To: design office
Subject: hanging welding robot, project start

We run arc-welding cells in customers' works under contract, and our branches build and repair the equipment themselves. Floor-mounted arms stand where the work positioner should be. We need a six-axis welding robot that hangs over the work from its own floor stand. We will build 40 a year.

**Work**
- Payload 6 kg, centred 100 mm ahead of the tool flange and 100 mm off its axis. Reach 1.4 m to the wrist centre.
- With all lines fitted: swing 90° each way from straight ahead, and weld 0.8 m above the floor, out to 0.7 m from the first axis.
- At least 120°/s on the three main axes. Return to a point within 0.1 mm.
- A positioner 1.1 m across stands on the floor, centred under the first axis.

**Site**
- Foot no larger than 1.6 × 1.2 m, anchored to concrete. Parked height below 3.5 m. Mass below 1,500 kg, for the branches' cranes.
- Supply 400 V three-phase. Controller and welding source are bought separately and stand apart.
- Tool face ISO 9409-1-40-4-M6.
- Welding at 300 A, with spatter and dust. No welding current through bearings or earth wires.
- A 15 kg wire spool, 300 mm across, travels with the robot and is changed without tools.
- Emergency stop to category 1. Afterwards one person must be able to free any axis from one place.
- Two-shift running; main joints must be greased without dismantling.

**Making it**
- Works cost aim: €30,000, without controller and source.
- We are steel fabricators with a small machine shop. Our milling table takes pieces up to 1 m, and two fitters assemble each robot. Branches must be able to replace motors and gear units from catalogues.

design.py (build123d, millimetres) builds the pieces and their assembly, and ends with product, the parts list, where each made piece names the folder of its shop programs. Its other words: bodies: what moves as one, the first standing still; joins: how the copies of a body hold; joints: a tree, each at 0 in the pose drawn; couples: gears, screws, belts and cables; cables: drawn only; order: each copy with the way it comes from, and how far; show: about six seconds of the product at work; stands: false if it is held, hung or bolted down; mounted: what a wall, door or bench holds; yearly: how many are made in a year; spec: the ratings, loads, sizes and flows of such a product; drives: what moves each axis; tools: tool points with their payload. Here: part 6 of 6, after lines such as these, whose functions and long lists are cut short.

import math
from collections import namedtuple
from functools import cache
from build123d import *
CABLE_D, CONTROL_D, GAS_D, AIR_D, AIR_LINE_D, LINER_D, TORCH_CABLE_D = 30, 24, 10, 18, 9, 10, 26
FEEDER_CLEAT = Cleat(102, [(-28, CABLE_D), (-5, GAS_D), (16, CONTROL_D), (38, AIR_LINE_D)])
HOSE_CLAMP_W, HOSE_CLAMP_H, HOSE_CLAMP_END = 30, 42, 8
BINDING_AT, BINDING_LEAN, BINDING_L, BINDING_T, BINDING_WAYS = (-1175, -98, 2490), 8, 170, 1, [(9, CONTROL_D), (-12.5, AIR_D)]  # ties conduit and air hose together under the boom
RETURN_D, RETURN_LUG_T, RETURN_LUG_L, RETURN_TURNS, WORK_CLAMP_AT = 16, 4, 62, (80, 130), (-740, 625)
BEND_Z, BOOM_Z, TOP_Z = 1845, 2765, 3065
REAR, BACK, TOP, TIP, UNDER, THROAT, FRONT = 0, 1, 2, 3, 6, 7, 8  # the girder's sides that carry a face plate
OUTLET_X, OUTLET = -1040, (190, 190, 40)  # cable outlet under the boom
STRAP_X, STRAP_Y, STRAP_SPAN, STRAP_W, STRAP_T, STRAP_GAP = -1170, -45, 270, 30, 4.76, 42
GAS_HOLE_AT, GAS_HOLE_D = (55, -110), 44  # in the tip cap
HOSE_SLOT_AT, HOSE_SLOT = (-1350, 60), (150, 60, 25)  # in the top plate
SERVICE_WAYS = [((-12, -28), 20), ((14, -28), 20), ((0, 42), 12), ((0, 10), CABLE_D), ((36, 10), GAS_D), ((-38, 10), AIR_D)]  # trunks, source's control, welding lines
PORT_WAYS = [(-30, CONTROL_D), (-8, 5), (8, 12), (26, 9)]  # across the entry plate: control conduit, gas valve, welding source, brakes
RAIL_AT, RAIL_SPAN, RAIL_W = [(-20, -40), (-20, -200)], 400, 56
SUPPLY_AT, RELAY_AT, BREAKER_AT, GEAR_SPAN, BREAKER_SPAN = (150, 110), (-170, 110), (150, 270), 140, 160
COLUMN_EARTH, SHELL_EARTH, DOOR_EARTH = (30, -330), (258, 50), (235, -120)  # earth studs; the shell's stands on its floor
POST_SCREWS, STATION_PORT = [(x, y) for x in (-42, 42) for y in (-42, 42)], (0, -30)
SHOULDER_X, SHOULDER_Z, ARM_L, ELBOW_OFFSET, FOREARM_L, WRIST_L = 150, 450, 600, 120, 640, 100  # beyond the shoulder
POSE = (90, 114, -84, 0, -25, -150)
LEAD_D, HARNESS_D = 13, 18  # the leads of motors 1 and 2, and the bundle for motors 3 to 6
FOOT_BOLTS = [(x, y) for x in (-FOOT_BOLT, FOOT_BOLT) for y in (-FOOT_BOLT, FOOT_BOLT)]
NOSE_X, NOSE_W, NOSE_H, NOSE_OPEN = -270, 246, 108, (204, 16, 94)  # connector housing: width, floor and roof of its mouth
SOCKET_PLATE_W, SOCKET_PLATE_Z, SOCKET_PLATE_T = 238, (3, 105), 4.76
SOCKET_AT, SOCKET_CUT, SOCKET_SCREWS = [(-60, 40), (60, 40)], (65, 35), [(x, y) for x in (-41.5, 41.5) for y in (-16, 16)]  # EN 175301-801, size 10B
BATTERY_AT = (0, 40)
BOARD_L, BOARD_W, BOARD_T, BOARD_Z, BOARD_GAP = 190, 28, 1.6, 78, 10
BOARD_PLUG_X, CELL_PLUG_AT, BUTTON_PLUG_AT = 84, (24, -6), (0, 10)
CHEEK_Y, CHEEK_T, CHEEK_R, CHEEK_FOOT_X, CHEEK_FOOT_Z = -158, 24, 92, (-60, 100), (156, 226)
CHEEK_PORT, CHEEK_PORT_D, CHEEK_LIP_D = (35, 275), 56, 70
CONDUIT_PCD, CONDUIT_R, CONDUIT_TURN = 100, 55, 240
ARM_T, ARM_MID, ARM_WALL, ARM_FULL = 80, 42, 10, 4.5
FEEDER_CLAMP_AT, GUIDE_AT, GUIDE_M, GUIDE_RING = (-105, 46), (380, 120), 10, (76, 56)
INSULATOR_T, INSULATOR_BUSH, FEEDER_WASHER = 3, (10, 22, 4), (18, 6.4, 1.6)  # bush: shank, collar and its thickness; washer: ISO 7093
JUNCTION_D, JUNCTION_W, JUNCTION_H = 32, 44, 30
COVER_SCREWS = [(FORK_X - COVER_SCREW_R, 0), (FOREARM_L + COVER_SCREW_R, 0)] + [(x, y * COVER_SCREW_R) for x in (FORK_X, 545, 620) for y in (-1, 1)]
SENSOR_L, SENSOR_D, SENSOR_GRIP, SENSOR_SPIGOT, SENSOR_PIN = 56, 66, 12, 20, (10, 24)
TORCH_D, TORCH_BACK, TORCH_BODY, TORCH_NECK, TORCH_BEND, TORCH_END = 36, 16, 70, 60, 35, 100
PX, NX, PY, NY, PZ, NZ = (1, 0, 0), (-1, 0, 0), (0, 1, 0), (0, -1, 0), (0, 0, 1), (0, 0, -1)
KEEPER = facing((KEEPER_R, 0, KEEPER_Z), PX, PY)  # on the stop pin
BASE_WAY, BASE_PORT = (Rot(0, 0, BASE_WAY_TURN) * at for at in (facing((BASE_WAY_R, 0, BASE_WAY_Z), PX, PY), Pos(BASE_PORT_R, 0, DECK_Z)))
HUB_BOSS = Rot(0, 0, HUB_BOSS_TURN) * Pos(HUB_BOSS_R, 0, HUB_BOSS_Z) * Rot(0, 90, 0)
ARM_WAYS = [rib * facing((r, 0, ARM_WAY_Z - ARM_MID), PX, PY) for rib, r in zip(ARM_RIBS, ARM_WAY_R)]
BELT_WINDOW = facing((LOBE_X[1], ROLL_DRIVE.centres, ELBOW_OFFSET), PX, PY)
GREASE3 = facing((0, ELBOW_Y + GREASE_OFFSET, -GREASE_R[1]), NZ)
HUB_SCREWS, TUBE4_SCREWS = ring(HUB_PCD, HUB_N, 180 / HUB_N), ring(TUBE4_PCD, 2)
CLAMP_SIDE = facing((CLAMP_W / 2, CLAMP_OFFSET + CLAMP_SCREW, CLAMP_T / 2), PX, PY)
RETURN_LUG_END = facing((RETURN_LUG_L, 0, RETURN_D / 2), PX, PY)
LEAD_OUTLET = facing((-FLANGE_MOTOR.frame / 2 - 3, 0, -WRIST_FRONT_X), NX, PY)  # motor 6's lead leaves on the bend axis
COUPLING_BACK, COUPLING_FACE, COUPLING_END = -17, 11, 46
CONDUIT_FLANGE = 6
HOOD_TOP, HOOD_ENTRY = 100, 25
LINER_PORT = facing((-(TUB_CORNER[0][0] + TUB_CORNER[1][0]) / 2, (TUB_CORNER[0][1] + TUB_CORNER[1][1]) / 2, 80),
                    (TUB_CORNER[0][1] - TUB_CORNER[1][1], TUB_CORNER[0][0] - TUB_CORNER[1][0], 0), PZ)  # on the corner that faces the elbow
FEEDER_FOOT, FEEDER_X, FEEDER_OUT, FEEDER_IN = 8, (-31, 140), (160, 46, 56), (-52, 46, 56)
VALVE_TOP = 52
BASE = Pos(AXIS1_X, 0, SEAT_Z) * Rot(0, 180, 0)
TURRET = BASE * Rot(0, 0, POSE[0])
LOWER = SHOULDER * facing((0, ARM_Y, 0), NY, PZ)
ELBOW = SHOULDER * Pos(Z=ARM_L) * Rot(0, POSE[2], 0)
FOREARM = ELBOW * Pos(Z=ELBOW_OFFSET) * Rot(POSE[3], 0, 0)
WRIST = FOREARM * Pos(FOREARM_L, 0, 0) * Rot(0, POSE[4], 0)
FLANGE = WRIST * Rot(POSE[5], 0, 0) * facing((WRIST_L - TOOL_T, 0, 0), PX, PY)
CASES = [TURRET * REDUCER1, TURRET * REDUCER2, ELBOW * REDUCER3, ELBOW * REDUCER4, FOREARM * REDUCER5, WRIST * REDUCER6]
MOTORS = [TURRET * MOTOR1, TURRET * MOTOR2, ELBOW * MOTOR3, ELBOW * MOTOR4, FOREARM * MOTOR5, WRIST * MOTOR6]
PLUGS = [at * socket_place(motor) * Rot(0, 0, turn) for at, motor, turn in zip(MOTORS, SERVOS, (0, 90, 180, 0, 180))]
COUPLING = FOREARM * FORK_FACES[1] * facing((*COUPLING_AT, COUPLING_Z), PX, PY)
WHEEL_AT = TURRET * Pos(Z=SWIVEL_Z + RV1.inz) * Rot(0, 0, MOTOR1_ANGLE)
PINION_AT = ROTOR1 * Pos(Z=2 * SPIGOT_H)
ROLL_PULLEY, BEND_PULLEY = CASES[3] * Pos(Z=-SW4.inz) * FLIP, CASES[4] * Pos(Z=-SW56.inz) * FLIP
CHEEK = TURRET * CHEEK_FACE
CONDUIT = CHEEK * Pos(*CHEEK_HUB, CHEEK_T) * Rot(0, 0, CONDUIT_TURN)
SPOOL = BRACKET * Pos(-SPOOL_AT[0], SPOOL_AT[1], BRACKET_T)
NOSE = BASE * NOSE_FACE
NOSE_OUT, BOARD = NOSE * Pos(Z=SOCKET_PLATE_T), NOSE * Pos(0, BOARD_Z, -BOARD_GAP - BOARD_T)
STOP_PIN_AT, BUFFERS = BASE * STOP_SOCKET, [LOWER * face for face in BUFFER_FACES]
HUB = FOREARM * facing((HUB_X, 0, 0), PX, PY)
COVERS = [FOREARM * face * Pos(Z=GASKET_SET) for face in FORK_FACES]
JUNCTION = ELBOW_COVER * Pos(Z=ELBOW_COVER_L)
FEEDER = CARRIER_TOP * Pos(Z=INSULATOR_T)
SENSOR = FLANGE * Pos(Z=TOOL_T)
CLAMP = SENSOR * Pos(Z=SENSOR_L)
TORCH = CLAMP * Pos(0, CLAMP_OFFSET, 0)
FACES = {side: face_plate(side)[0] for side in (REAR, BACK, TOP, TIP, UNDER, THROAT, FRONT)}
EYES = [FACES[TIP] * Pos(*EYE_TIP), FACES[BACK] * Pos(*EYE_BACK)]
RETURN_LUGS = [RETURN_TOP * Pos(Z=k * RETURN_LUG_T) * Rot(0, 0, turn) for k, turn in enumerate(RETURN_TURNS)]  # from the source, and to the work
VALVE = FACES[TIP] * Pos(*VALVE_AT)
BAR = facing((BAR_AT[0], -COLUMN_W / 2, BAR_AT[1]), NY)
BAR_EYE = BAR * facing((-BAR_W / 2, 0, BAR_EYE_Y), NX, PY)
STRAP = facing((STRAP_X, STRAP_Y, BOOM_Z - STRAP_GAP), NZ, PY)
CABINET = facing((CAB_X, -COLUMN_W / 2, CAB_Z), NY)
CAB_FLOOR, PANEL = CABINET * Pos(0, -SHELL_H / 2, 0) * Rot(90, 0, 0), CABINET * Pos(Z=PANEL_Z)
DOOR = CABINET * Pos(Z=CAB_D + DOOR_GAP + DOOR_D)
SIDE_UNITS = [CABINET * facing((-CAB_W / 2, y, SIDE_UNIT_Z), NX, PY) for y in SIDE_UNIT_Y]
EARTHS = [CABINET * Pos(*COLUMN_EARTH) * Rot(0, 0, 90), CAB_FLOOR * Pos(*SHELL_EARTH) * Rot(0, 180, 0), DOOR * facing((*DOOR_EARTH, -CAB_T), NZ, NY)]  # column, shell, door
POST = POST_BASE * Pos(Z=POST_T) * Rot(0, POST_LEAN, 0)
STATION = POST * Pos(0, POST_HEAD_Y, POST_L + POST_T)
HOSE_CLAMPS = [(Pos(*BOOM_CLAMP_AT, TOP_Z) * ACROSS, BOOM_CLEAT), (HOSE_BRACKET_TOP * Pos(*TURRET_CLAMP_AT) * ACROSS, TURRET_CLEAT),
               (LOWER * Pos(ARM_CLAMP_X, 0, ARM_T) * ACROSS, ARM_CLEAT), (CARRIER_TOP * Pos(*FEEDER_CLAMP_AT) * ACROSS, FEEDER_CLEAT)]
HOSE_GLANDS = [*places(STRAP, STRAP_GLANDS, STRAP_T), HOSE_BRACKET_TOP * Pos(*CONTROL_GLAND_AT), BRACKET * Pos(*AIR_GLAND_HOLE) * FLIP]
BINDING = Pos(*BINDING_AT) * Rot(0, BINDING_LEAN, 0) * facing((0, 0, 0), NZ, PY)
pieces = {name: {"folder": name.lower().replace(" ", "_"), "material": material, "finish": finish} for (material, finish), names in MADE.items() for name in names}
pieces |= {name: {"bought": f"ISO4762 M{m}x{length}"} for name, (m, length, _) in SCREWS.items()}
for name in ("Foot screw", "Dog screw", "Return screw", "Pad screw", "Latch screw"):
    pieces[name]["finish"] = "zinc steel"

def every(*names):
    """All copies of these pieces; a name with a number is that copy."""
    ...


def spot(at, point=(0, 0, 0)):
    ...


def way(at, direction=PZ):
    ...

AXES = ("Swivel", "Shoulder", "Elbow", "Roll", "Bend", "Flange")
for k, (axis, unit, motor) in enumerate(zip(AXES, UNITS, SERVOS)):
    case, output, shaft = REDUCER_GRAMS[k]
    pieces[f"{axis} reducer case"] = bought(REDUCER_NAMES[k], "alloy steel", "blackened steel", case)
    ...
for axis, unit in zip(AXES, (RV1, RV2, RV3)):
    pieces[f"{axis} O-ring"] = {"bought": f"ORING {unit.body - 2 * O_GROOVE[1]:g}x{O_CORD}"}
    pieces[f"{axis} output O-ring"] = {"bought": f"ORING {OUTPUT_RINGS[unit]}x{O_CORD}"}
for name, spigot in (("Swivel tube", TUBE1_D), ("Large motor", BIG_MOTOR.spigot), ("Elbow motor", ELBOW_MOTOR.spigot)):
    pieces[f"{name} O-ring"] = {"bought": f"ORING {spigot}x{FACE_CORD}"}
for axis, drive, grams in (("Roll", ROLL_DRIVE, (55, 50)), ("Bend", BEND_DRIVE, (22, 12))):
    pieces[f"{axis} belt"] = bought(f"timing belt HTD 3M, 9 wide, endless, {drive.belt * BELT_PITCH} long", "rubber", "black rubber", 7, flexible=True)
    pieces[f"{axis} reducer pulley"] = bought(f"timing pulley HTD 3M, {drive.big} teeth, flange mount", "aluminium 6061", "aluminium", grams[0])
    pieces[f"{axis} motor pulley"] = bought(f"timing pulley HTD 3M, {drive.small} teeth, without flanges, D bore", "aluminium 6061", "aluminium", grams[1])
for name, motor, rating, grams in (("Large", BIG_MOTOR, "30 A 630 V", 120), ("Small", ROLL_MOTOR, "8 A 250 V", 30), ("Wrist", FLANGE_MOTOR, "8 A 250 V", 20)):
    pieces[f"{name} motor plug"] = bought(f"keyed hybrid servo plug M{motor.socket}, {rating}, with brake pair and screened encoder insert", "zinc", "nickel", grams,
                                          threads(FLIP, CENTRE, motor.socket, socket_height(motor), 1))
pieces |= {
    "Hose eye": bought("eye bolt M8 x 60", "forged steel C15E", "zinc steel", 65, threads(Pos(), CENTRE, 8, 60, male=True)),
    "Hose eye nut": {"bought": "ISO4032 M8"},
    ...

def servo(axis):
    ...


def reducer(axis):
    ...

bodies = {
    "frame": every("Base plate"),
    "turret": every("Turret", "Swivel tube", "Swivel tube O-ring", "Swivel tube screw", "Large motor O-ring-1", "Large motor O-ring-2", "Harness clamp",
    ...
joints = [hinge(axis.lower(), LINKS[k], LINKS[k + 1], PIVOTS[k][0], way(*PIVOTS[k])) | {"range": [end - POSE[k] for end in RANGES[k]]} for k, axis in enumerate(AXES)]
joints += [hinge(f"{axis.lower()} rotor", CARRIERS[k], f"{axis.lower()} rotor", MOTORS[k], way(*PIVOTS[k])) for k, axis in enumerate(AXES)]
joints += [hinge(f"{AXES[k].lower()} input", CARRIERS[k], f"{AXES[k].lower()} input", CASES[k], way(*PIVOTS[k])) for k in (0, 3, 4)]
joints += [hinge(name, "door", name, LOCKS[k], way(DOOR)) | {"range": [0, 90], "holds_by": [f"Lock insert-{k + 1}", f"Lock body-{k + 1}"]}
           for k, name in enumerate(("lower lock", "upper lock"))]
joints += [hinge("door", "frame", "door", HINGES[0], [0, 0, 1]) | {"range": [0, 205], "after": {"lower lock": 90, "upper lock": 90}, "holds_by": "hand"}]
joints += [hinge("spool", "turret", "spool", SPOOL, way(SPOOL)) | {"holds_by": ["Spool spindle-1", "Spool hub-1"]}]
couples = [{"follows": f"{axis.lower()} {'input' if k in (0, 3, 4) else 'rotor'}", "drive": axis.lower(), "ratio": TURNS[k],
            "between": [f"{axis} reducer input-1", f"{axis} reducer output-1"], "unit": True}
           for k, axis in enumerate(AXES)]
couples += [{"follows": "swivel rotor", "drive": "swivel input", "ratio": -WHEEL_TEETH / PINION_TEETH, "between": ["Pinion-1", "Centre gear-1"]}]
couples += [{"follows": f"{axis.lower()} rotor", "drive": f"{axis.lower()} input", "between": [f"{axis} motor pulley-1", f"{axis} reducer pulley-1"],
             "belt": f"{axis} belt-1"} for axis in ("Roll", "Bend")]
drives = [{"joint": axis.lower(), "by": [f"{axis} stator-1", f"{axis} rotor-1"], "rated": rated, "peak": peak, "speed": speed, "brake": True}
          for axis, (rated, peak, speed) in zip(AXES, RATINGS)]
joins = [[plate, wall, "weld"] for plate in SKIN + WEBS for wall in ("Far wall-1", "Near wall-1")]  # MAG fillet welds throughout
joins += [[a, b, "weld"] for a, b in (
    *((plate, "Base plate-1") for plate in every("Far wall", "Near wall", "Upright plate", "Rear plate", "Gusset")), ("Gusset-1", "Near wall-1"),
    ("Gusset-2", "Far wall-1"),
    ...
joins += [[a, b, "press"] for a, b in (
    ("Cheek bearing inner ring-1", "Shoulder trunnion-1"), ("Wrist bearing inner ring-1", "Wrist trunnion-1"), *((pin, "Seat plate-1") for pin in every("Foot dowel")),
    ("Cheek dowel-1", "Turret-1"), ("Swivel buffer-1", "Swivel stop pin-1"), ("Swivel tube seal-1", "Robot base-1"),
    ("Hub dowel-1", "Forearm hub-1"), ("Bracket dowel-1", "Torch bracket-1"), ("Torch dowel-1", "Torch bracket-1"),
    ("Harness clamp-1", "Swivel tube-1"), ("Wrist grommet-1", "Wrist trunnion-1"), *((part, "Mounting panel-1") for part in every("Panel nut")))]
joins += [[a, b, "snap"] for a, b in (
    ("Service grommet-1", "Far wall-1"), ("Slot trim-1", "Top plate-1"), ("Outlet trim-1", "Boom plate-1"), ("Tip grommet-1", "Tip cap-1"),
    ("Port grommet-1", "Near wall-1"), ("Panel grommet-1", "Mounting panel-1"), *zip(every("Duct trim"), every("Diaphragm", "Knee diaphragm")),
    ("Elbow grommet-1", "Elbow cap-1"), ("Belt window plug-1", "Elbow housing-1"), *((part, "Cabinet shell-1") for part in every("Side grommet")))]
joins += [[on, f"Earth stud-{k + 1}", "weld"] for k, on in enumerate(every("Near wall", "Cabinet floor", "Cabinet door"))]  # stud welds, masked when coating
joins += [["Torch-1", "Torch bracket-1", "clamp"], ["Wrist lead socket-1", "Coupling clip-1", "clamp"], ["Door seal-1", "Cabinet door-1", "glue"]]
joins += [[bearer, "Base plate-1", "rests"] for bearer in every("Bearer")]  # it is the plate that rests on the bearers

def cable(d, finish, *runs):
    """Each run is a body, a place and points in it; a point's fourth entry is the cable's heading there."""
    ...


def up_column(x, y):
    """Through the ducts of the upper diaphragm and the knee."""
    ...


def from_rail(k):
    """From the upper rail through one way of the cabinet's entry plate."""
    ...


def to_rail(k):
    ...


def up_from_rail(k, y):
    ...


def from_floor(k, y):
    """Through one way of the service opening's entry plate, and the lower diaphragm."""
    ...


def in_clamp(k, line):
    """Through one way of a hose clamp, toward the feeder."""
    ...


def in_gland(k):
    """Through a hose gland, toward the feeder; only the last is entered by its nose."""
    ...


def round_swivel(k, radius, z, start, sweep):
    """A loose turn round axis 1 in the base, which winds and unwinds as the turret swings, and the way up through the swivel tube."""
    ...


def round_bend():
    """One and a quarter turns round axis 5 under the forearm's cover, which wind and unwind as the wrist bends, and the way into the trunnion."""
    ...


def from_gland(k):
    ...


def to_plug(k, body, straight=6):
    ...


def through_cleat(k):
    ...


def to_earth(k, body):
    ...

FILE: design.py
def in_binding(k):
    return "frame", BINDING, *((BINDING_WAYS[k][0], 0, z, PZ) for z in (0, BINDING_L))


def to_feeder(line):
    """Through the feeder's clamp, and straight on to its terminal."""
    return in_clamp(3, line), ("elbow housing", FEEDER, (FEEDER_X[0], FEEDER_CLAMP_AT[1] + FEEDER_CLEAT.ways[line][0], HOSE_CLAMP_H / 2 - INSULATOR_T, PX))


WORLD, HOSE, CONDUIT_GREY, LEAD, EARTH = Pos(), "#1a191c rubber", "#a9aaa8 plastic", "#d9822b rubber", "#8fb43a plastic"
LOWER_RAIL, BREAKER_EDGE = (RAIL_AT[1][1] - RAIL_W / 2, RAIL_AT[1][1] + RAIL_W / 2), (BREAKER_AT[1] - 42.5, BREAKER_AT[1] + 42.5)
SOCKET_Y, SOCKET_Z, SOCKET_BACK, HOOD_X = SOCKET_AT[1][0], SOCKET_AT[1][1], NOSE_X - SOCKET_PLATE_T + 18, NOSE_X - SOCKET_PLATE_T - HOOD_TOP
SOCKET_FRONT, BOARD_BACK = NOSE_X - SOCKET_PLATE_T - 12, NOSE_X + BOARD_GAP + BOARD_T + 10
AIR_COUPLING = ("lower arm", WORLD, (-1460, 615, 1665, (-0.75, 0.6, 0.15)))

# Supply, drives and stop circuit. The controller with its six drives and the welding source stand apart and are left out.
#   400 V 3N~ 25 A   works' supply -> gland 4 -> lower rail -> main switch -> circuit breakers
#   breaker 20 A     -> contactor pair -> lower rail -> gland 3 -> the controller's drives (1 to 3 on 400 V, 4 to 6 on 230 V)
#   breaker 16 A     with 30 mA residual-current trip -> socket outlet;  breaker 2 A, 230 V -> power supply
#   earth            the lower rail's earth terminals -> a stud each on column, shell and door; the controller's -> trunk cables -> every motor
#   24 V 6.3 A       power supply -> safety relay, gas valve (0.25 A), collision sensor, flow switch, and the brakes (3 A)
#   drives           controller -> two screened trunk cables, unbroken, through the column's service opening -> base plugs; each motor has one hybrid lead
#   motors 1, 2      drives 1, 2, 9 A rated, 27 A peak, 2.5 mm2, brakes 0.8 A: plug 1 (6 contacts of 40 A, 8 for encoders, 9 for the brakes' cable) -> swivel tube -> M23 plugs, 30 A
#   motors 3 to 6    drives 3 to 6, 4.5, 1.6, 1.1 and 1.1 A rated, three times that at the peak, brakes 0.45 to 0.3 A: plug 2 (12 contacts of 16 A, 16 for encoders)
#                    -> swivel tube -> trunnion -> lower arm -> junction -> four leads; M23 plug on motor 3, M12 plugs of 8 A on the others
#   brakes, running  24 V -> an auxiliary contact of each contactor -> the controller's brake relay -> brakes' cable -> 4 A fuse and a diode for each brake on the brake board;
#                    this line is the brakes' power, so that a stop, a broken wire or a short to 0 V closes them; a 26 V suppressor across each coil makes that quick
#   brakes, by hand  24 V -> the station's spring-return key switch -> brakes' cable -> 4 A fuse -> each brake's transistor, switched over a core of that cable by its sunk
#                    button beside the key. One person works both, standing at the post and clear of the arm; the buttons are dead unless the key is held
#   encoders         5 V and serial data from each drive; the 3.6 V cell keeps their turn counters, through a fuse and a diode on the brake board
#   stop button      two NC contacts -> gland 1 -> safety relay: it tells the controller to brake, and 0.5 s later its contactors cut drives and brakes (stop category 1)
#   controller       its signal cable, gland 2: stop channels, brake relay, the gas valve's output, inputs for collision sensor and flow switch, and the source's commands
#   wire feeder      42 V 2.4 A and tacho: the welding source's control cable -> service opening -> entry plate -> upper rail -> control conduit
#   welding, 350 A   source, plus -> 70 mm2 cable -> feeder -> torch cable -> torch; work -> work clamp -> 70 mm2 -> insulated terminal -> source, minus.
#                    Feeder, torch and terminal are insulated from arm and column, so that no welding current reaches the earth wires
#   collision sensor NC contact -> control conduit -> upper rail -> the controller's fast stop input
#   terminals        lower rail 27 of 32: supply 4, drives' mains 4, station 15, stop channels 4; upper rail 27: 24 V 2, brakes 10, valve 2, flow 2, sensor 2, feeder 4, source 5
cables = [
    # trunk cables from the controller to the base, the brakes' cable, and the welding source's control cable
    *(cable(20, HOSE, from_floor(k, y), up_column(SERVICE_WAYS[k][0][0], y), ("frame", WORLD, (OUTLET_X - 10, y, BOOM_Z + 15), (STRAP_X, (y + end) / 2, BOOM_Z - STRAP_GAP + 11, NX)),
            ("frame", BASE, (HOOD_X, end, SOCKET_Z, PX), (SOCKET_FRONT, end, SOCKET_Z, PX)))
      for k, y, end in ((0, -40, -SOCKET_Y), (1, 10, SOCKET_Y))),
    cable(PORT_WAYS[3][1], "#cfcabb plastic", *up_from_rail(3, -15), ("frame", WORLD, (OUTLET_X - 10, -15, BOOM_Z + 15), (STRAP_X, -28, BOOM_Z - STRAP_GAP + 6, NX), (-1250, -70, BOOM_Z - 68)),
          ("frame", BASE, (HOOD_X, -SOCKET_Y - HOOD_ENTRY, SOCKET_Z, PX), (SOCKET_FRONT, -SOCKET_Y - HOOD_ENTRY, SOCKET_Z, PX))),
    cable(12, HOSE, from_floor(2, 110), ("frame", WORLD, (55, 20, 1100), (3, -140, 1570, PZ)), to_rail(2)),
    # motors 1 and 2
    cable(LEAD_D, LEAD, through_cleat(0), *round_swivel(0, 134, 46, -138, 310), ("turret", TURRET, (8, 40, 295), (32, 70, 380), (18, 76, 434)), to_plug(0, "turret")),
    cable(LEAD_D, LEAD, through_cleat(1), *round_swivel(1, 117, 46, -132, 240), ("turret", TURRET, (38, 48, 288), (105, 135, 305), (146, 223, 320)), to_plug(1, "turret", 35)),
    # arm harness for motors 3 to 6
    cable(HARNESS_D, HOSE, through_cleat(2), *round_swivel(2, 128, 27, 128, -255),
          ("turret", TURRET, (14, -66, CHEEK_PORT[1] + 6, (0.3, -1, 0)), (CHEEK_PORT[0], CHEEK_Y - CHEEK_T, CHEEK_PORT[1], NY), (66, -243, 327, (0.55, 0, 0.83))),
          ("turret", CONDUIT, (CONDUIT_R, 0, CONDUIT_FLANGE + CONDUIT_R, NX), (0, 0, CONDUIT_FLANGE, NZ)),
          ("lower arm", LOWER, (0, 0, 100, NZ), (55, 0, ARM_MID + 3, PX), (ARM_L / 2, 24, ARM_MID, PX), (ARM_L - 55, 0, ARM_MID, PX), (ARM_L, 0, 97, PZ)),
          ("elbow housing", ELBOW, (-25, -205, 45), (-110, -195, 130), (-225, -115, 140), (-240, -35, 125)), ("elbow housing", JUNCTION, (0, 0, JUNCTION_H, NZ))),
    cable(9, LEAD, ("elbow housing", JUNCTION, (-JUNCTION_W / 2, -13, 16, NX)), ("elbow housing", ELBOW, (-148, 110, 65), (-115, 192, 10)),
          to_plug(2, "elbow housing", 15)),
    cable(7, LEAD, ("elbow housing", JUNCTION, (-JUNCTION_W / 2, 13, 16, NX)), ("elbow housing", ELBOW, (-168, 112, 126, PY), (-141, 140, 121, PX)),
          to_plug(3, "elbow housing")),
    cable(7, LEAD, ("elbow housing", JUNCTION, (0, -4, -14, NZ)), ("elbow housing", ELBOW, (15, 0, ELBOW_OFFSET - 4, PX)),
          ("forearm", FOREARM, (150, 0, -4, PX), (380, -14, -4)), to_plug(4, "forearm", 22)),
    cable(6, LEAD, ("elbow housing", JUNCTION, (0, 4, -14, NZ)), ("elbow housing", ELBOW, (15, 0, ELBOW_OFFSET + 4, PX)),
          ("forearm", FOREARM, (150, 0, 4, PX), (420, -14, 14), (470, -30, 20), (494, -55, 25)), ("forearm", COUPLING, (0, 0, COUPLING_BACK - 5, PZ), (0, 0, COUPLING_BACK, PZ))),
    cable(6, LEAD, ("forearm", COUPLING, (0, 0, COUPLING_END, PZ)), round_bend(), ("wrist", MOTORS[5] * LEAD_OUTLET, (0, 0, 6, NZ), (0, 0, 0, NZ))),
    # brake board and encoder cell
    *(cable(5, "#8d9096 plastic", ("frame", BASE, (BOARD_BACK, y * BOARD_PLUG_X, BOARD_Z, PX), (BOARD_BACK + 22, y * 78, 56, NZ), (SOCKET_BACK + 8, y * 74, 34, NX),
                                   (SOCKET_BACK, y * 74, 34, NX))) for y in (-1, 1)),
    cable(5, "#8d9096 plastic", ("frame", BASE, (BOARD_BACK, -BUTTON_PLUG_AT[0], BOARD_Z + BUTTON_PLUG_AT[1], PX), (BOARD_BACK + 30, -14, 72), (SOCKET_BACK + 12, -42, 46, NX),
                                 (SOCKET_BACK, -42, 46, NX))),
    cable(3, "#b3201c plastic", ("frame", NOSE_OUT, (*BATTERY_AT, -52, NZ), (10, 56, -66, PY)),
          ("frame", BASE, (BOARD_BACK, -CELL_PLUG_AT[0], BOARD_Z + CELL_PLUG_AT[1], NX))),
    # cabinet: main switch, breakers, 24 V, contactors, motor leads, earth
    cable(12, HOSE, ("frame", PANEL, (-195, LOWER_RAIL[1], 25, PY), (-235, -80, 55), (-242, 10, 70), (-240, 130, 115), (-232, 205, 100)),
          ("frame", SIDE_UNITS[0], (-6.5, 0, -15, PZ), (-6.5, 0, 3, PZ))),
    cable(12, HOSE, ("frame", SIDE_UNITS[0], (6.5, 0, 3, NZ), (6.5, 0, -8, NZ)), ("frame", PANEL, (-120, 330, 85), (60, 362, 50, PX), (105, BREAKER_EDGE[1], 45, NY))),
    cable(12, HOSE, ("frame", PANEL, (100, BREAKER_EDGE[0], 55, NY), (40, 175, 100), (-60, 205, 130), (-140, 205, 100), (-170, RELAY_AT[1] + 45, 90, NY))),
    cable(10, HOSE, ("frame", PANEL, (130, BREAKER_EDGE[0], 60, NY), (95, 150, 110), (-60, 30, 150), (-205, 0, 130)),
          ("frame", SIDE_UNITS[1], (0, 0, -15, PZ), (0, 0, 3, PZ))),
    cable(8, HOSE, ("frame", PANEL, (190, BREAKER_EDGE[0], 35, NY), (190, SUPPLY_AT[1] + 49, 35, NY))),
    cable(6, "#2547a8 plastic", ("frame", PANEL, (SUPPLY_AT[0] - 61, SUPPLY_AT[1], 45, NX), (-10, 115, 95), (RELAY_AT[0] + 56, RELAY_AT[1], 95, NX))),
    cable(6, "#2547a8 plastic", ("frame", PANEL, (SUPPLY_AT[0], SUPPLY_AT[1] - 49, 30, NY), (SUPPLY_AT[0] - 20, RAIL_AT[0][1] + RAIL_W / 2, 25, NY))),
    cable(6, "#2547a8 plastic", ("frame", PANEL, (-190, RELAY_AT[1] - 45, 28, NY), (-190, RAIL_AT[0][1] + RAIL_W / 2, 25, NY))),
    cable(12, HOSE, ("frame", PANEL, (-150, LOWER_RAIL[1], 25, PY), (-150, RAIL_AT[0][1], 75, PY), (-150, RELAY_AT[1] - 45, 85, PY))),
    cable(14, HOSE, ("frame", PANEL, (60, LOWER_RAIL[1], 25, PY), (60, RAIL_AT[0][1] - RAIL_W / 2, 25, PY))),
    cable(4, EARTH, ("frame", PANEL, (COLUMN_EARTH[0], LOWER_RAIL[0], 15, NY), (COLUMN_EARTH[0], -262, 8)), to_earth(0, "frame")),
    cable(4, EARTH, ("frame", PANEL, (125, LOWER_RAIL[0], 15, NY), (135, -340, 22), (185, -390, 45)), to_earth(1, "frame")),
    cable(4, EARTH, ("frame", PANEL, (140, LOWER_RAIL[0], 30, NY), (160, -320, 55), (235, -335, 140)), ("door", DOOR, (DOOR_EARTH[0], -230, -25)), to_earth(2, "door")),
    # conduits to the stop station, the controller and the supply
    cable(20, CONDUIT_GREY, *from_gland(0), ("frame", WORLD, (-200, -285, 880), (-340, -200, 780), (-400, -60, 570), (-435, 20, 420), (-520, 80, 300), (-590, 75, 200),
                                             (-538, 2, 112), (-443, 32, 190),
                                              (-470, 115, 380), (-450, 128, 540)), ("frame", STATION, (*STATION_PORT, -90, PZ), (*STATION_PORT, 0, PZ))),
    cable(22, CONDUIT_GREY, *from_gland(1), ("frame", WORLD, (60, -290, 850), (200, -255, 760), (285, -250, 690), (335, -160, 570), (345, -40, 440), (390, 120, 180),
                                             (470, 420, 12, (0.3, 1, 0)))),
    cable(24, CONDUIT_GREY, *from_gland(2), ("frame", WORLD, (115, -325, 875), (45, -300, 780), (-125, -255, 655), (-270, -250, 520), (-325, -185, 400),
                                             (-350, -120, 240), (-470, -90, 110, NX))),
    cable(24, CONDUIT_GREY, *from_gland(3), ("frame", WORLD, (220, -262, 660), (245, -258, 485), (280, -250, 320), (308, -195, 190), (345, -40, 120),
                                             (450, 250, 13, (0.3, 1, 0)))),
    cable(CABLE_D, HOSE, from_floor(3, 55), up_column(0, 55), ("frame", WORLD, (-1180, 60, 2965), (*HOSE_SLOT_AT, TOP_Z - 5), (-1480, 45, 3100)), in_clamp(0, 0),
          ("frame", WORLD, (-1815, -65, 3085), (-1925, -130, 2895, (-0.45, 0.1, -0.85))),
          ("turret", TURRET, (500, -180, 210, (0.25, -0.55, 0.75)), (430, -270, 350, (-0.9, -0.2, 0.35)), (40, -220, 222)), in_clamp(1, 0),
          ("turret", TURRET, (-235, -230, 215), (-310, -265, 305), (-245, -300, 455), (55, -260, 535)), ("lower arm", TURRET, (300, -185, 410)), in_clamp(2, 1),
          ("lower arm", TURRET, (635, -165, 275)), ("elbow housing", TURRET, (720, -190, 410), (515, -140, 635), (440, -45, 620), (475, 40, 530)), *to_feeder(0)),
    # welding return: from the source to its terminal, and 2.2 m on to the clamp that is screwed onto the work
    cable(RETURN_D, HOSE, ("frame", WORLD, (-20, 900, RETURN_D / 2, NY), (-45, 680, 60)), ("frame", RETURN_LUGS[0] * RETURN_LUG_END, (0, 0, 20, NZ), (0, 0, 0, NZ))),
    cable(RETURN_D, HOSE, ("frame", RETURN_LUGS[1] * RETURN_LUG_END, (0, 0, 0, PZ), (0, 0, 20, PZ)), ("frame", WORLD, (-240, 590, 100)),
          ("frame", Pos(Z=RETURN_D / 2), (-450, 705, 0, NX), (-880, 705, 0, NX), (-980, 600, 0, NY), (-880, 480, 0, PX), (-420, 480, 0, PX), (-340, 555, 0, PY),
           (-420, 630, 0, NX)), ("frame", Pos(*WORK_CLAMP_AT), (0, 0, 12, NX))),
    # shielding gas, through its valve and then beside the welding cable
    cable(GAS_D, "#2547a8 rubber", from_floor(4, 100), up_column(36, 100), ("frame", WORLD, (-1400, 105, 2925), (-1690, 105, 2950)),
          ("frame", FACES[TIP], (*GAS_HOLE_AT, 0, PZ), (80, -125, 45), (128, -105, 45)), ("frame", VALVE, (18, -45, 24, PY))),
    cable(GAS_D, "#cfcabb rubber", ("frame", VALVE, (18, 45, 24, PY)), ("frame", WORLD, (-1880, -150, 2895), (-1940, -105, 2805, (-0.15, 0.6, -0.55))),
          ("turret", TURRET, (475, -190, 200, (0.4, -0.55, 0.55)), (425, -295, 355, (-0.85, -0.1, 0.5)), (30, -220, 245)), in_clamp(1, 1),
          ("turret", TURRET, (-170, -235, 248), (-250, -270, 340), (-200, -280, 485), (50, -255, 560)), ("lower arm", TURRET, (305, -175, 432)), in_clamp(2, 2),
          ("lower arm", TURRET, (645, -140, 285)), ("elbow housing", TURRET, (690, -190, 430), (515, -140, 610), (460, -40, 610), (500, 45, 550)), *to_feeder(1)),
    cable(5, HOSE, from_rail(1), ("frame", WORLD, (-25, -120, 1665), (-40, 20, 1690)), up_column(-45, 85), ("frame", WORLD, (-1400, 88, 2935), (-1690, 92, 2965)),
          ("frame", FACES[TIP], (GAS_HOLE_AT[0] - 6, GAS_HOLE_AT[1] + 12, 0, PZ), (62, -60, 70), (95, 5, 80)), ("frame", VALVE, (-14, 0, VALVE_TOP, NZ))),
    # the feeder's control conduit, with a loop each for swivel, shoulder and elbow
    cable(CONTROL_D, HOSE, *up_from_rail(0, -75), ("frame", WORLD, (-1020, -75, 2875)), in_gland(0), in_binding(0),
          ("frame", WORLD, (-1275, -110, 2140), (-1485, -155, 1975)), ("turret", WORLD, (-1635, -235, 2260), (-1645, -250, 2400), (-1715, -225, 2515)), in_gland(2),
          ("turret", WORLD, (-2050, -170, 2415), (-2100, -90, 2305), (-2040, 55, 2250)), ("lower arm", WORLD, (-1880, 275, 2370)), in_clamp(2, 0),
          ("lower arm", TURRET, (645, -230, 245)), ("elbow housing", TURRET, (740, -220, 410), (620, -135, 685), (440, -55, 685), (445, 45, 505)), *to_feeder(2)),
    # air for the torch: a loop for the swivel, and one for shoulder and elbow, which hangs beside the arm's plane
    cable(AIR_D, "#353134 rubber", from_floor(5, -105), up_column(-64, -108), ("frame", WORLD, (-1020, -115, 2875)), in_gland(1), in_binding(1),
          ("frame", WORLD, (-1275, -175, 1990), (-1360, -180, 1700)), ("turret", WORLD, (-1620, -280, 1810), (-1685, -325, 2030), (-1690, -320, 2365), (-1610, -290, 2560)),
          in_gland(3), ("turret", WORLD, (-1415, -280, 2520), (-1398, -290, 2400), (-1400, -280, 2230)), ("lower arm", WORLD, (-1340, 345, 1800)), AIR_COUPLING),
    cable(AIR_LINE_D, "#3f9c8c rubber", AIR_COUPLING, ("lower arm", WORLD, (-1535, 665, 1840)), ("elbow housing", WORLD, (-1585, 630, 2230)), *to_feeder(3)),

    # The wire's liner hangs in one loop, with slack for shoulder and elbow together
    # The torch cable, with the collision sensor's lead, runs through its guide and along the forearm's side
    cable(LINER_D, "#a9adb0 plastic", ("turret", SPOOL * LINER_PORT, (0, 0, -8, PZ), (0, 0, 5, PZ)), ("turret", TURRET, (235, 225, 1030, (0.65, -0.4, 0.65))),
          ("elbow housing", TURRET, (625, -25, 710, (0.1, -0.2, -0.95))), ("elbow housing", FEEDER, (FEEDER_IN[0] - 30, *FEEDER_IN[1:], PX), (*FEEDER_IN, PX))),
    cable(TORCH_CABLE_D, HOSE, ("elbow housing", FEEDER, (*FEEDER_OUT, PX), (375, 125, 40, (0.75, 0.55, -0.4)), (555, 170, -115, (0.8, -0.35, -0.5))),
          ("flange", TORCH, (0, 0, -TORCH_BACK, PZ))),
    cable(5, HOSE, ("elbow housing", FEEDER, (FEEDER_X[1], 72, 62, PX), (365, 135, 50, (0.75, 0.55, -0.35)), (555, 190, -115, (0.8, -0.35, -0.5))),
          ("flange", FEEDER, (710, 110, -110), (740, 70, -30)), ("flange", SENSOR, (-SENSOR_D / 2, 0, 20, PX))),
]


def put(names, at=Pos(), direction=PZ, travel=60):
    return {"put": [names] if names[0] == "@" else every(*names.split(", ")), "from": way(at, direction), "travel": travel}


def put_round(name, at, points, lift):
    """Copies on a circle that come in from the side, each over its own hole."""
    return [{"put": [copy], "path": [[lift * v for v in way(at)], [250 * v for v in way(at, (x, y, 0))]]} for copy, (x, y) in zip(every(name), points)]


def group(name, *steps):
    return {"group": name, "steps": list(steps)}


def motor_steps(k):
    return {"put": every(*servo(AXES[k]), f"{AXES[k]} rotor")}


def reducer_steps(k):
    return {"put": every(*reducer(AXES[k]))}


def with_ring(k):
    return {"put": every(f"{AXES[k]} O-ring"), "in_place": "opened"}


def gland_steps(k):
    return put(f"{('Control', 'Air')[k % 2]} gland-{k // 2 + 1}", HOSE_GLANDS[k]), put(f"Hose gland nut-{k + 1}", HOSE_GLANDS[k], NZ)


first = lambda name: {"put": every(name)}
# Each belt is laid over its reducer's pulley first; the roll motor's plain pulley slides into its belt with the motor pushed in, the bend belt slides over its motor's plain pulley together with the reducer's, and the slots then tension them.
# The leads are pulled in from their motors' ends with bare crimp contacts, which are then latched into the junction and the base sockets.
order = [
    group("tip cap", first("Tip cap"), put("Eye boss-1", EYES[0], NZ)),
    group("back plate", first("Back plate"), put("Eye boss-2", EYES[1], NZ)),
    # Both walls are welded to the diaphragms while the girder's outer side is still open.
    group("girder", first("Far wall"), *(put(name, direction=NY, travel=500) for name in (
        "Diaphragm", "Knee diaphragm", "Robot pad", "Boom rib", "Rear rib", "Upright plate", "Throat plate", "Boom plate", "Near wall")),
        put("Rear plate", FACES[REAR]), put("Top plate", FACES[TOP]), put("@back plate", FACES[BACK]), put("@tip cap", FACES[TIP])),
    group("column", first("Base plate"), put("@girder"), put("Gusset", travel=400), put("Hose bar", BAR), put("Earth stud-1", CABINET)),
    # After painting, the ducts' trims are fed in as strips and pushed on by hand, through the service opening, the cabinet's port and the outlet.
    first("Bearer"), put("@column"), {"put": every("Duct trim"), "in_place": "threaded"},
    put("Service grommet", direction=PY), put("Slot trim"), put("Outlet trim", direction=NZ), put("Tip grommet", FACES[TIP]),
    put("Hose eye", BAR_EYE, travel=80), put("Hose eye nut", BAR_EYE, NZ), put("Lifting eye-1", EYES[0]), put("Lifting eye-2", EYES[1]), put("Gas valve", VALVE),
    put("Valve screw", VALVE), put("Levelling screw"), put("Levelling pad"), put("Pad screw"),
    *(put(name) for name in ("Return insulator", "Return lug-1", "Return lug-2", "Return washer", "Return screw", "Work clamp")),
    # The shims are peeled until the seat plate, lightly screwed, lies level on all six; then its screws take 80 N m.
    group("seat", first("Seat plate"), put("Foot dowel", BASE), put("Seat shim")), put("@seat", BASE), put("Seat screw", BASE),

    group("cabinet", first("Cabinet shell"), put("Cabinet roof"), put("Cabinet floor", direction=NZ), put("Hinge pin half", direction=PX), put("Earth stud-2", EARTHS[1]),
          put("Gland", direction=NZ), put("Gland nut"), put("Side grommet", direction=PX), put("Main switch, Socket outlet", direction=NX),
          put("Side unit screw", direction=PX)),
    group("panel", first("Mounting panel"), put("Panel nut", PANEL, NZ), put("Panel grommet", PANEL),
          put("Terminal rail, Power supply, Safety relay, Circuit breakers", PANEL), put("Switchgear screw", PANEL)),
    group("door", first("Cabinet door"), put("Hinge socket half", direction=PX), put("Earth stud-3", DOOR, NZ), put("Door seal", DOOR, NZ),
          put("Lock body-1, Lock insert-1", DOOR), put("Lock body-2, Lock insert-2", DOOR), put("Lock nut", DOOR, NZ), put("Lock tongue", DOOR, NZ),
          put("Tongue screw", DOOR, NZ), put("Earth washer-3", DOOR, NZ), put("Earth lug-3", DOOR, NZ), put("Earth nut-3", DOOR, NZ)),
    put("@cabinet", CABINET), *(put(name, CABINET, travel=250) for name in ("Cabinet washer", "Panel spacer", "Port grommet", "@panel", "Cabinet screw")),
    *(put(f"{name}-{k + 1}", EARTHS[k], travel=30) for k in (0, 1) for name in ("Earth washer", "Earth lug", "Earth nut")),
    {"put": ["@door"], "path": [[0, 0, 36], [20, 0, 0], [0, -100, 0]]}, put("Hinge clip", direction=PX, travel=20),
    group("post", first("Post foot"), put("Post tube", POST), put("Post head", POST), put("Stop station, Stop button, Button cap", POST), put("Station screw", POST, travel=100)),
    put("@post", direction=(-1, 0, 1), travel=400), put("Post screw", travel=40),

    group("swivel reducer", reducer_steps(0), with_ring(0), put("Centre gear", WHEEL_AT), put("Centre gear screw", WHEEL_AT)),
    group("swivel motor", motor_steps(0), put("Pinion", MOTORS[0]), put("Pinion set screw", PINION_AT, PY, 20)),
    group("shoulder reducer", reducer_steps(1), with_ring(1)),
    group("elbow reducer", reducer_steps(2), with_ring(2)),
    group("lower arm", first("Lower arm"), put("Hub plug", LOWER * HUB_BOSS), put("Shoulder output O-ring, Elbow output O-ring", LOWER, NZ),
          *(put(plug, LOWER * face) for plug, face in zip(every("Arm grease plug"), ARM_WAYS)),
          *(put(name, at) for k, (at, copy) in enumerate(zip(BUFFERS, every("Shoulder buffer", "Elbow buffer")))
            for name in (copy, f"Buffer screw-{2 * k + 1}, Buffer screw-{2 * k + 2}"))),
    group("roll reducer", reducer_steps(3), put("Roll reducer pulley", ROLL_PULLEY), put("Roll pulley screw", ROLL_PULLEY)),
    group("roll motor", motor_steps(3), put("Roll motor plate", MOTORS[3]), put("Roll motor screw", MOTORS[3], NZ, 150), put("Roll motor pulley", MOTORS[3]),
          put("Roll shaft screw", MOTORS[3])),
    group("elbow cover", first("Elbow cover"), put("Harness junction", JUNCTION), put("Junction nut", JUNCTION, NZ, 90)),
    group("elbow", first("Elbow housing"), put("Grease nipple-3", ELBOW * GREASE3), put("@elbow reducer", CASES[2]),
          put("Elbow case screw", CASES[2]), put("Elbow motor O-ring", MOTORS[2], NZ),
          put(", ".join([*servo("Elbow"), "Elbow rotor"]), MOTORS[2], NZ), put("Elbow motor screw", MOTORS[2], NZ, 180), put("Elbow shaft screw", CASES[2], travel=90),
          put("@roll reducer", CASES[3], travel=80), put("Roll case screw", CASES[3]), {"put": ["Roll belt-1"], "in_place": "threaded"}, put("@roll motor", MOTORS[3], NZ),
          put("Roll plate screw", MOTORS[3], NZ, 150), put("Forearm hub", HUB), put("Roll output screw", HUB), put("Roll tube", HUB, travel=120),
          put("Roll tube screw", HUB), put("Hub dowel", HUB), put("Belt window plug", ELBOW * BELT_WINDOW),
          put("Large motor plug-3", PLUGS[2]), put("Small motor plug-1", PLUGS[3])),
    group("wrist housing", first("Wrist housing"), put("Wrist cap", WRIST, NX), put("Wrist cap screw", WRIST, NX)),
    group("bend motor", motor_steps(4), put("Bend motor plate", MOTORS[4]), put("Bend motor screw", MOTORS[4], NZ, 100), put("Bend motor pulley", MOTORS[4]),
          put("Bend shaft screw", MOTORS[4]), put("Small motor plug-2", PLUGS[4])),
    group("cartridge", motor_steps(5), put("Motor adaptor", MOTORS[5]), put("Flange motor screw", MOTORS[5], NZ, 120), put(", ".join(reducer("Flange")), CASES[5]),
          put("Flange shaft screw", CASES[5])),
    group("bend pulley", first("Bend reducer pulley"), {"put": ["Bend belt-1"], "in_place": "opened"}),
    group("coupling", first("Wrist lead socket"), put("Coupling clip", COUPLING, NZ), put("Wrist motor plug", COUPLING)),
    group("forearm", first("Forearm"), put("Bend buffer", FOREARM, PX, 160), put("Bend buffer screw", FOREARM, PX, 160), put("@wrist housing", FOREARM, PX, 160), put(", ".join(reducer("Bend")), FOREARM, PY), put("Bend case screw", FOREARM, PY),
          put("Bend output screw", FOREARM, NY, 120), put("Wrist trunnion", FOREARM, NY), put("Wrist trunnion screw", FOREARM, NY),
          put("Wrist bearing inner ring, Wrist bearing outer ring", FOREARM, NY), put("Bearing cap", FOREARM, NY), put("Bearing cap screw", FOREARM, NY),
          put("@cartridge", WRIST, PX, 140), put("Flange case screw", WRIST, PX), put("Wrist grommet", FOREARM, NY),
          put("Tool flange", FLANGE), put("Flange output screw", FLANGE), put("@coupling", FOREARM, NY), put("Clip screw", FOREARM, NY),
          put("@bend motor", FOREARM, PY, 130), put("@bend pulley", FOREARM, PY), put("Bend pulley screw", FOREARM, PY), put("Bend plate screw", FOREARM, PY)),
    group("connector plate", first("Connector plate"), put("Base socket-1, Base plug-1", NOSE), put("Base socket-2, Base plug-2", NOSE),
          put("Socket screw", NOSE, travel=120), put("Encoder battery", NOSE, travel=80), put("Standoff", NOSE, NZ),
          put("Brake board", NOSE, NZ), put("Board screw", NOSE, NZ), put("Cleat standoff", NOSE, NZ, 80), put("Cable cleat", NOSE, NZ), put("Cleat screw", NOSE, NZ)),
    group("base", first("Robot base"), *(put(name, BASE, travel=100) for name in ("Swivel stop pin", "Swivel buffer", "Swivel tube seal", "Swivel output O-ring")),
          put("Stop pin screw", STOP_PIN_AT * KEEPER), put("Grease outlet plug", BASE * BASE_WAY)),
    group("arm", first("Turret"), put("Swivel tube O-ring", TURRET, NZ, 80), put("Swivel tube", TURRET, NZ, 120), put("Swivel tube screw", TURRET, NZ, 140),
          put("Cheek dowel", TURRET, NY), put("Grease nipple-1, Grease nipple-2", TURRET, travel=20), put("@swivel reducer", TURRET, NZ, 140),
          put("Swivel case screw", TURRET, NZ), put("@base", TURRET, NZ, 100), put("Swivel output screw", TURRET, NZ, 130), put("Stop dog", TURRET, NX),
          put("Dog screw", TURRET, NX), put("Large motor O-ring-1", TURRET, travel=30), put("@swivel motor", TURRET, travel=80),
          put("Swivel motor screw", TURRET, travel=250), put("@shoulder reducer", TURRET, NY, 90), put("Shoulder case screw", TURRET, NY),
          put("Large motor O-ring-2", TURRET, PY), put(", ".join([*servo("Shoulder"), "Shoulder rotor"]), TURRET, PY),
          put("Shoulder motor screw", TURRET, PY, 250), put("Shoulder shaft screw", TURRET, NY, 100), put("Large motor plug-1", PLUGS[0]),
          put("Large motor plug-2", PLUGS[1]), put("@lower arm", LOWER), put("Shoulder output washer", LOWER, travel=110),
          put("Shoulder output screw", LOWER, travel=110), put("Shoulder trunnion", LOWER),
          put("Trunnion screw", LOWER), put("Cheek bearing inner ring, Cheek bearing outer ring", LOWER), put("Outer cheek", LOWER), put("Cheek screw", LOWER),
          put("Conduit elbow", LOWER), put("Conduit screw", LOWER), put("@elbow", LOWER, NZ), put("Elbow output washer", LOWER, travel=110),
          put("Elbow output screw", LOWER, travel=110), put("Elbow cap", LOWER),
          put("Elbow cap screw", LOWER), put("Elbow grommet", LOWER), put("Harness clamp", TURRET, travel=25), put("@forearm", HUB),
          *put_round("Forearm screw", HUB, HUB_SCREWS, 30), put("Elbow gasket", JUNCTION), put("@elbow cover", JUNCTION), put("Elbow cover screw", JUNCTION, travel=100),
          *(put(name, at) for k, at in enumerate(COVERS) for name in (f"Cover gasket-{k + 1}", f"Forearm cover-{k + 1}",
              ", ".join(every("Forearm cover screw")[k * len(COVER_SCREWS):][:len(COVER_SCREWS)]))),
          put("@connector plate", NOSE, travel=110), put("Connector plate screw", NOSE)),
    # A turning fixture, screwed to the four threads in the foot's edges, rolls the arm over and lifts it onto the dowels.
    put("@arm", BASE), *put_round("Foot washer", BASE, FOOT_BOLTS, 5), *put_round("Foot screw", BASE, FOOT_BOLTS, 55),
    put("Cable guard", BASE, NX, 300), put("Guard screw", BASE, travel=20),
    group("spool hub", {"put": every("Spool hub", "Spool spindle")}, put("Spool bracket", SPOOL, NZ), put("Spool hub screw", SPOOL, NZ), *gland_steps(3)),
    group("spool case", first("Spool tub"), put("Spool lid", SPOOL, PZ, 160), put("Spool latch", SPOOL, PX), put("Latch screw", SPOOL, PX)),
    put("@spool hub", SPOOL), put("Bracket screw", SPOOL, travel=200),
    # A spool is changed from the front, without a tool.
    put("Wire spool", SPOOL, PZ, 140), put("Spool nut", SPOOL), put("@spool case", SPOOL, PZ, 160), put("Spool case knob", SPOOL),
    *(put(name, FEEDER) for name in ("Feeder carrier", "Carrier screw", "Cable guide", "Feeder insulator", "Wire feeder", "Insulating bush", "Feeder washer", "Feeder screw")),
    group("hose bracket", first("Hose bracket"), *gland_steps(2)), put("@hose bracket", CHEEK), put("Hose bracket screw", CHEEK),
    *(put(name, at) for k, ((at, _), clamp) in enumerate(zip(HOSE_CLAMPS, every("Boom clamp", "Turret clamp", "Arm clamp", "Feeder clamp")))
      for name in (clamp, f"Hose clamp screw-{2 * k + 1}, Hose clamp screw-{2 * k + 2}")),
    group("strap", first("Cable strap"), *gland_steps(0), *gland_steps(1)),
    group("torch bracket", first("Torch bracket"), put("Torch dowel", FLANGE), put("Bracket dowel", FLANGE, NZ)),
    put("Sensor dowel", FLANGE), put("Collision sensor", FLANGE), put("Sensor screw", FLANGE, travel=90), put("@torch bracket", FLANGE),
    put("Torch bracket washer", FLANGE), put("Torch bracket screw", FLANGE), put("Torch, Torch nozzle", FLANGE, travel=80),
    put("Torch clamp screw", CLAMP * CLAMP_SIDE), put("Strap spacer", STRAP), put("@strap", STRAP), put("Strap screw", STRAP, travel=70),
    {"put": ["Hose binding-1"], "in_place": "wound"},
]


def pose(*angles):
    return {axis.lower(): angle - POSE[k] for k, (axis, angle) in enumerate(zip(AXES, angles))}


product = {
    "name": "Hanging six-axis welding robot on a gooseneck column",
    "yearly": 40,
    "pieces": pieces, "bodies": bodies, "joins": joins, "joints": joints, "couples": couples, "drives": drives, "cables": cables, "order": order,
    "tools": [{"on": "Tool flange-1", "at": spot(SENSOR), "payload_kg": 6}],
    "stands": False, "mounted": ["Base plate-1"],  # at work the bearers are taken away and eight anchors, not drawn, hold the plate to the floor
    "show": [{"move": pose(55, 25, 5, 0, -50, -110), "seconds": 1.8}, {"move": pose(25, 25, -60, 15, -25, -180), "seconds": 0.9},
             {"move": pose(-25, 25, -60, -25, -30, -130) | {"spool": 30}, "seconds": 1.6, "steady": True}, {"move": pose(-85, 30, 15, -45, 35, -70), "seconds": 1.0},
             {"move": pose(*POSE), "seconds": 1.8}],
    "spec": {"grams": 1250000, "volts": 400, "mates": [["Tool flange-1", "PCD 40"]],
             "loads": [{"on": "Seat plate-1", "newtons": 6000, "way": [0, 0, -1]}, {"on": "Seat plate-1", "newtons": 2600, "way": [0, 1, 0]}]},
}
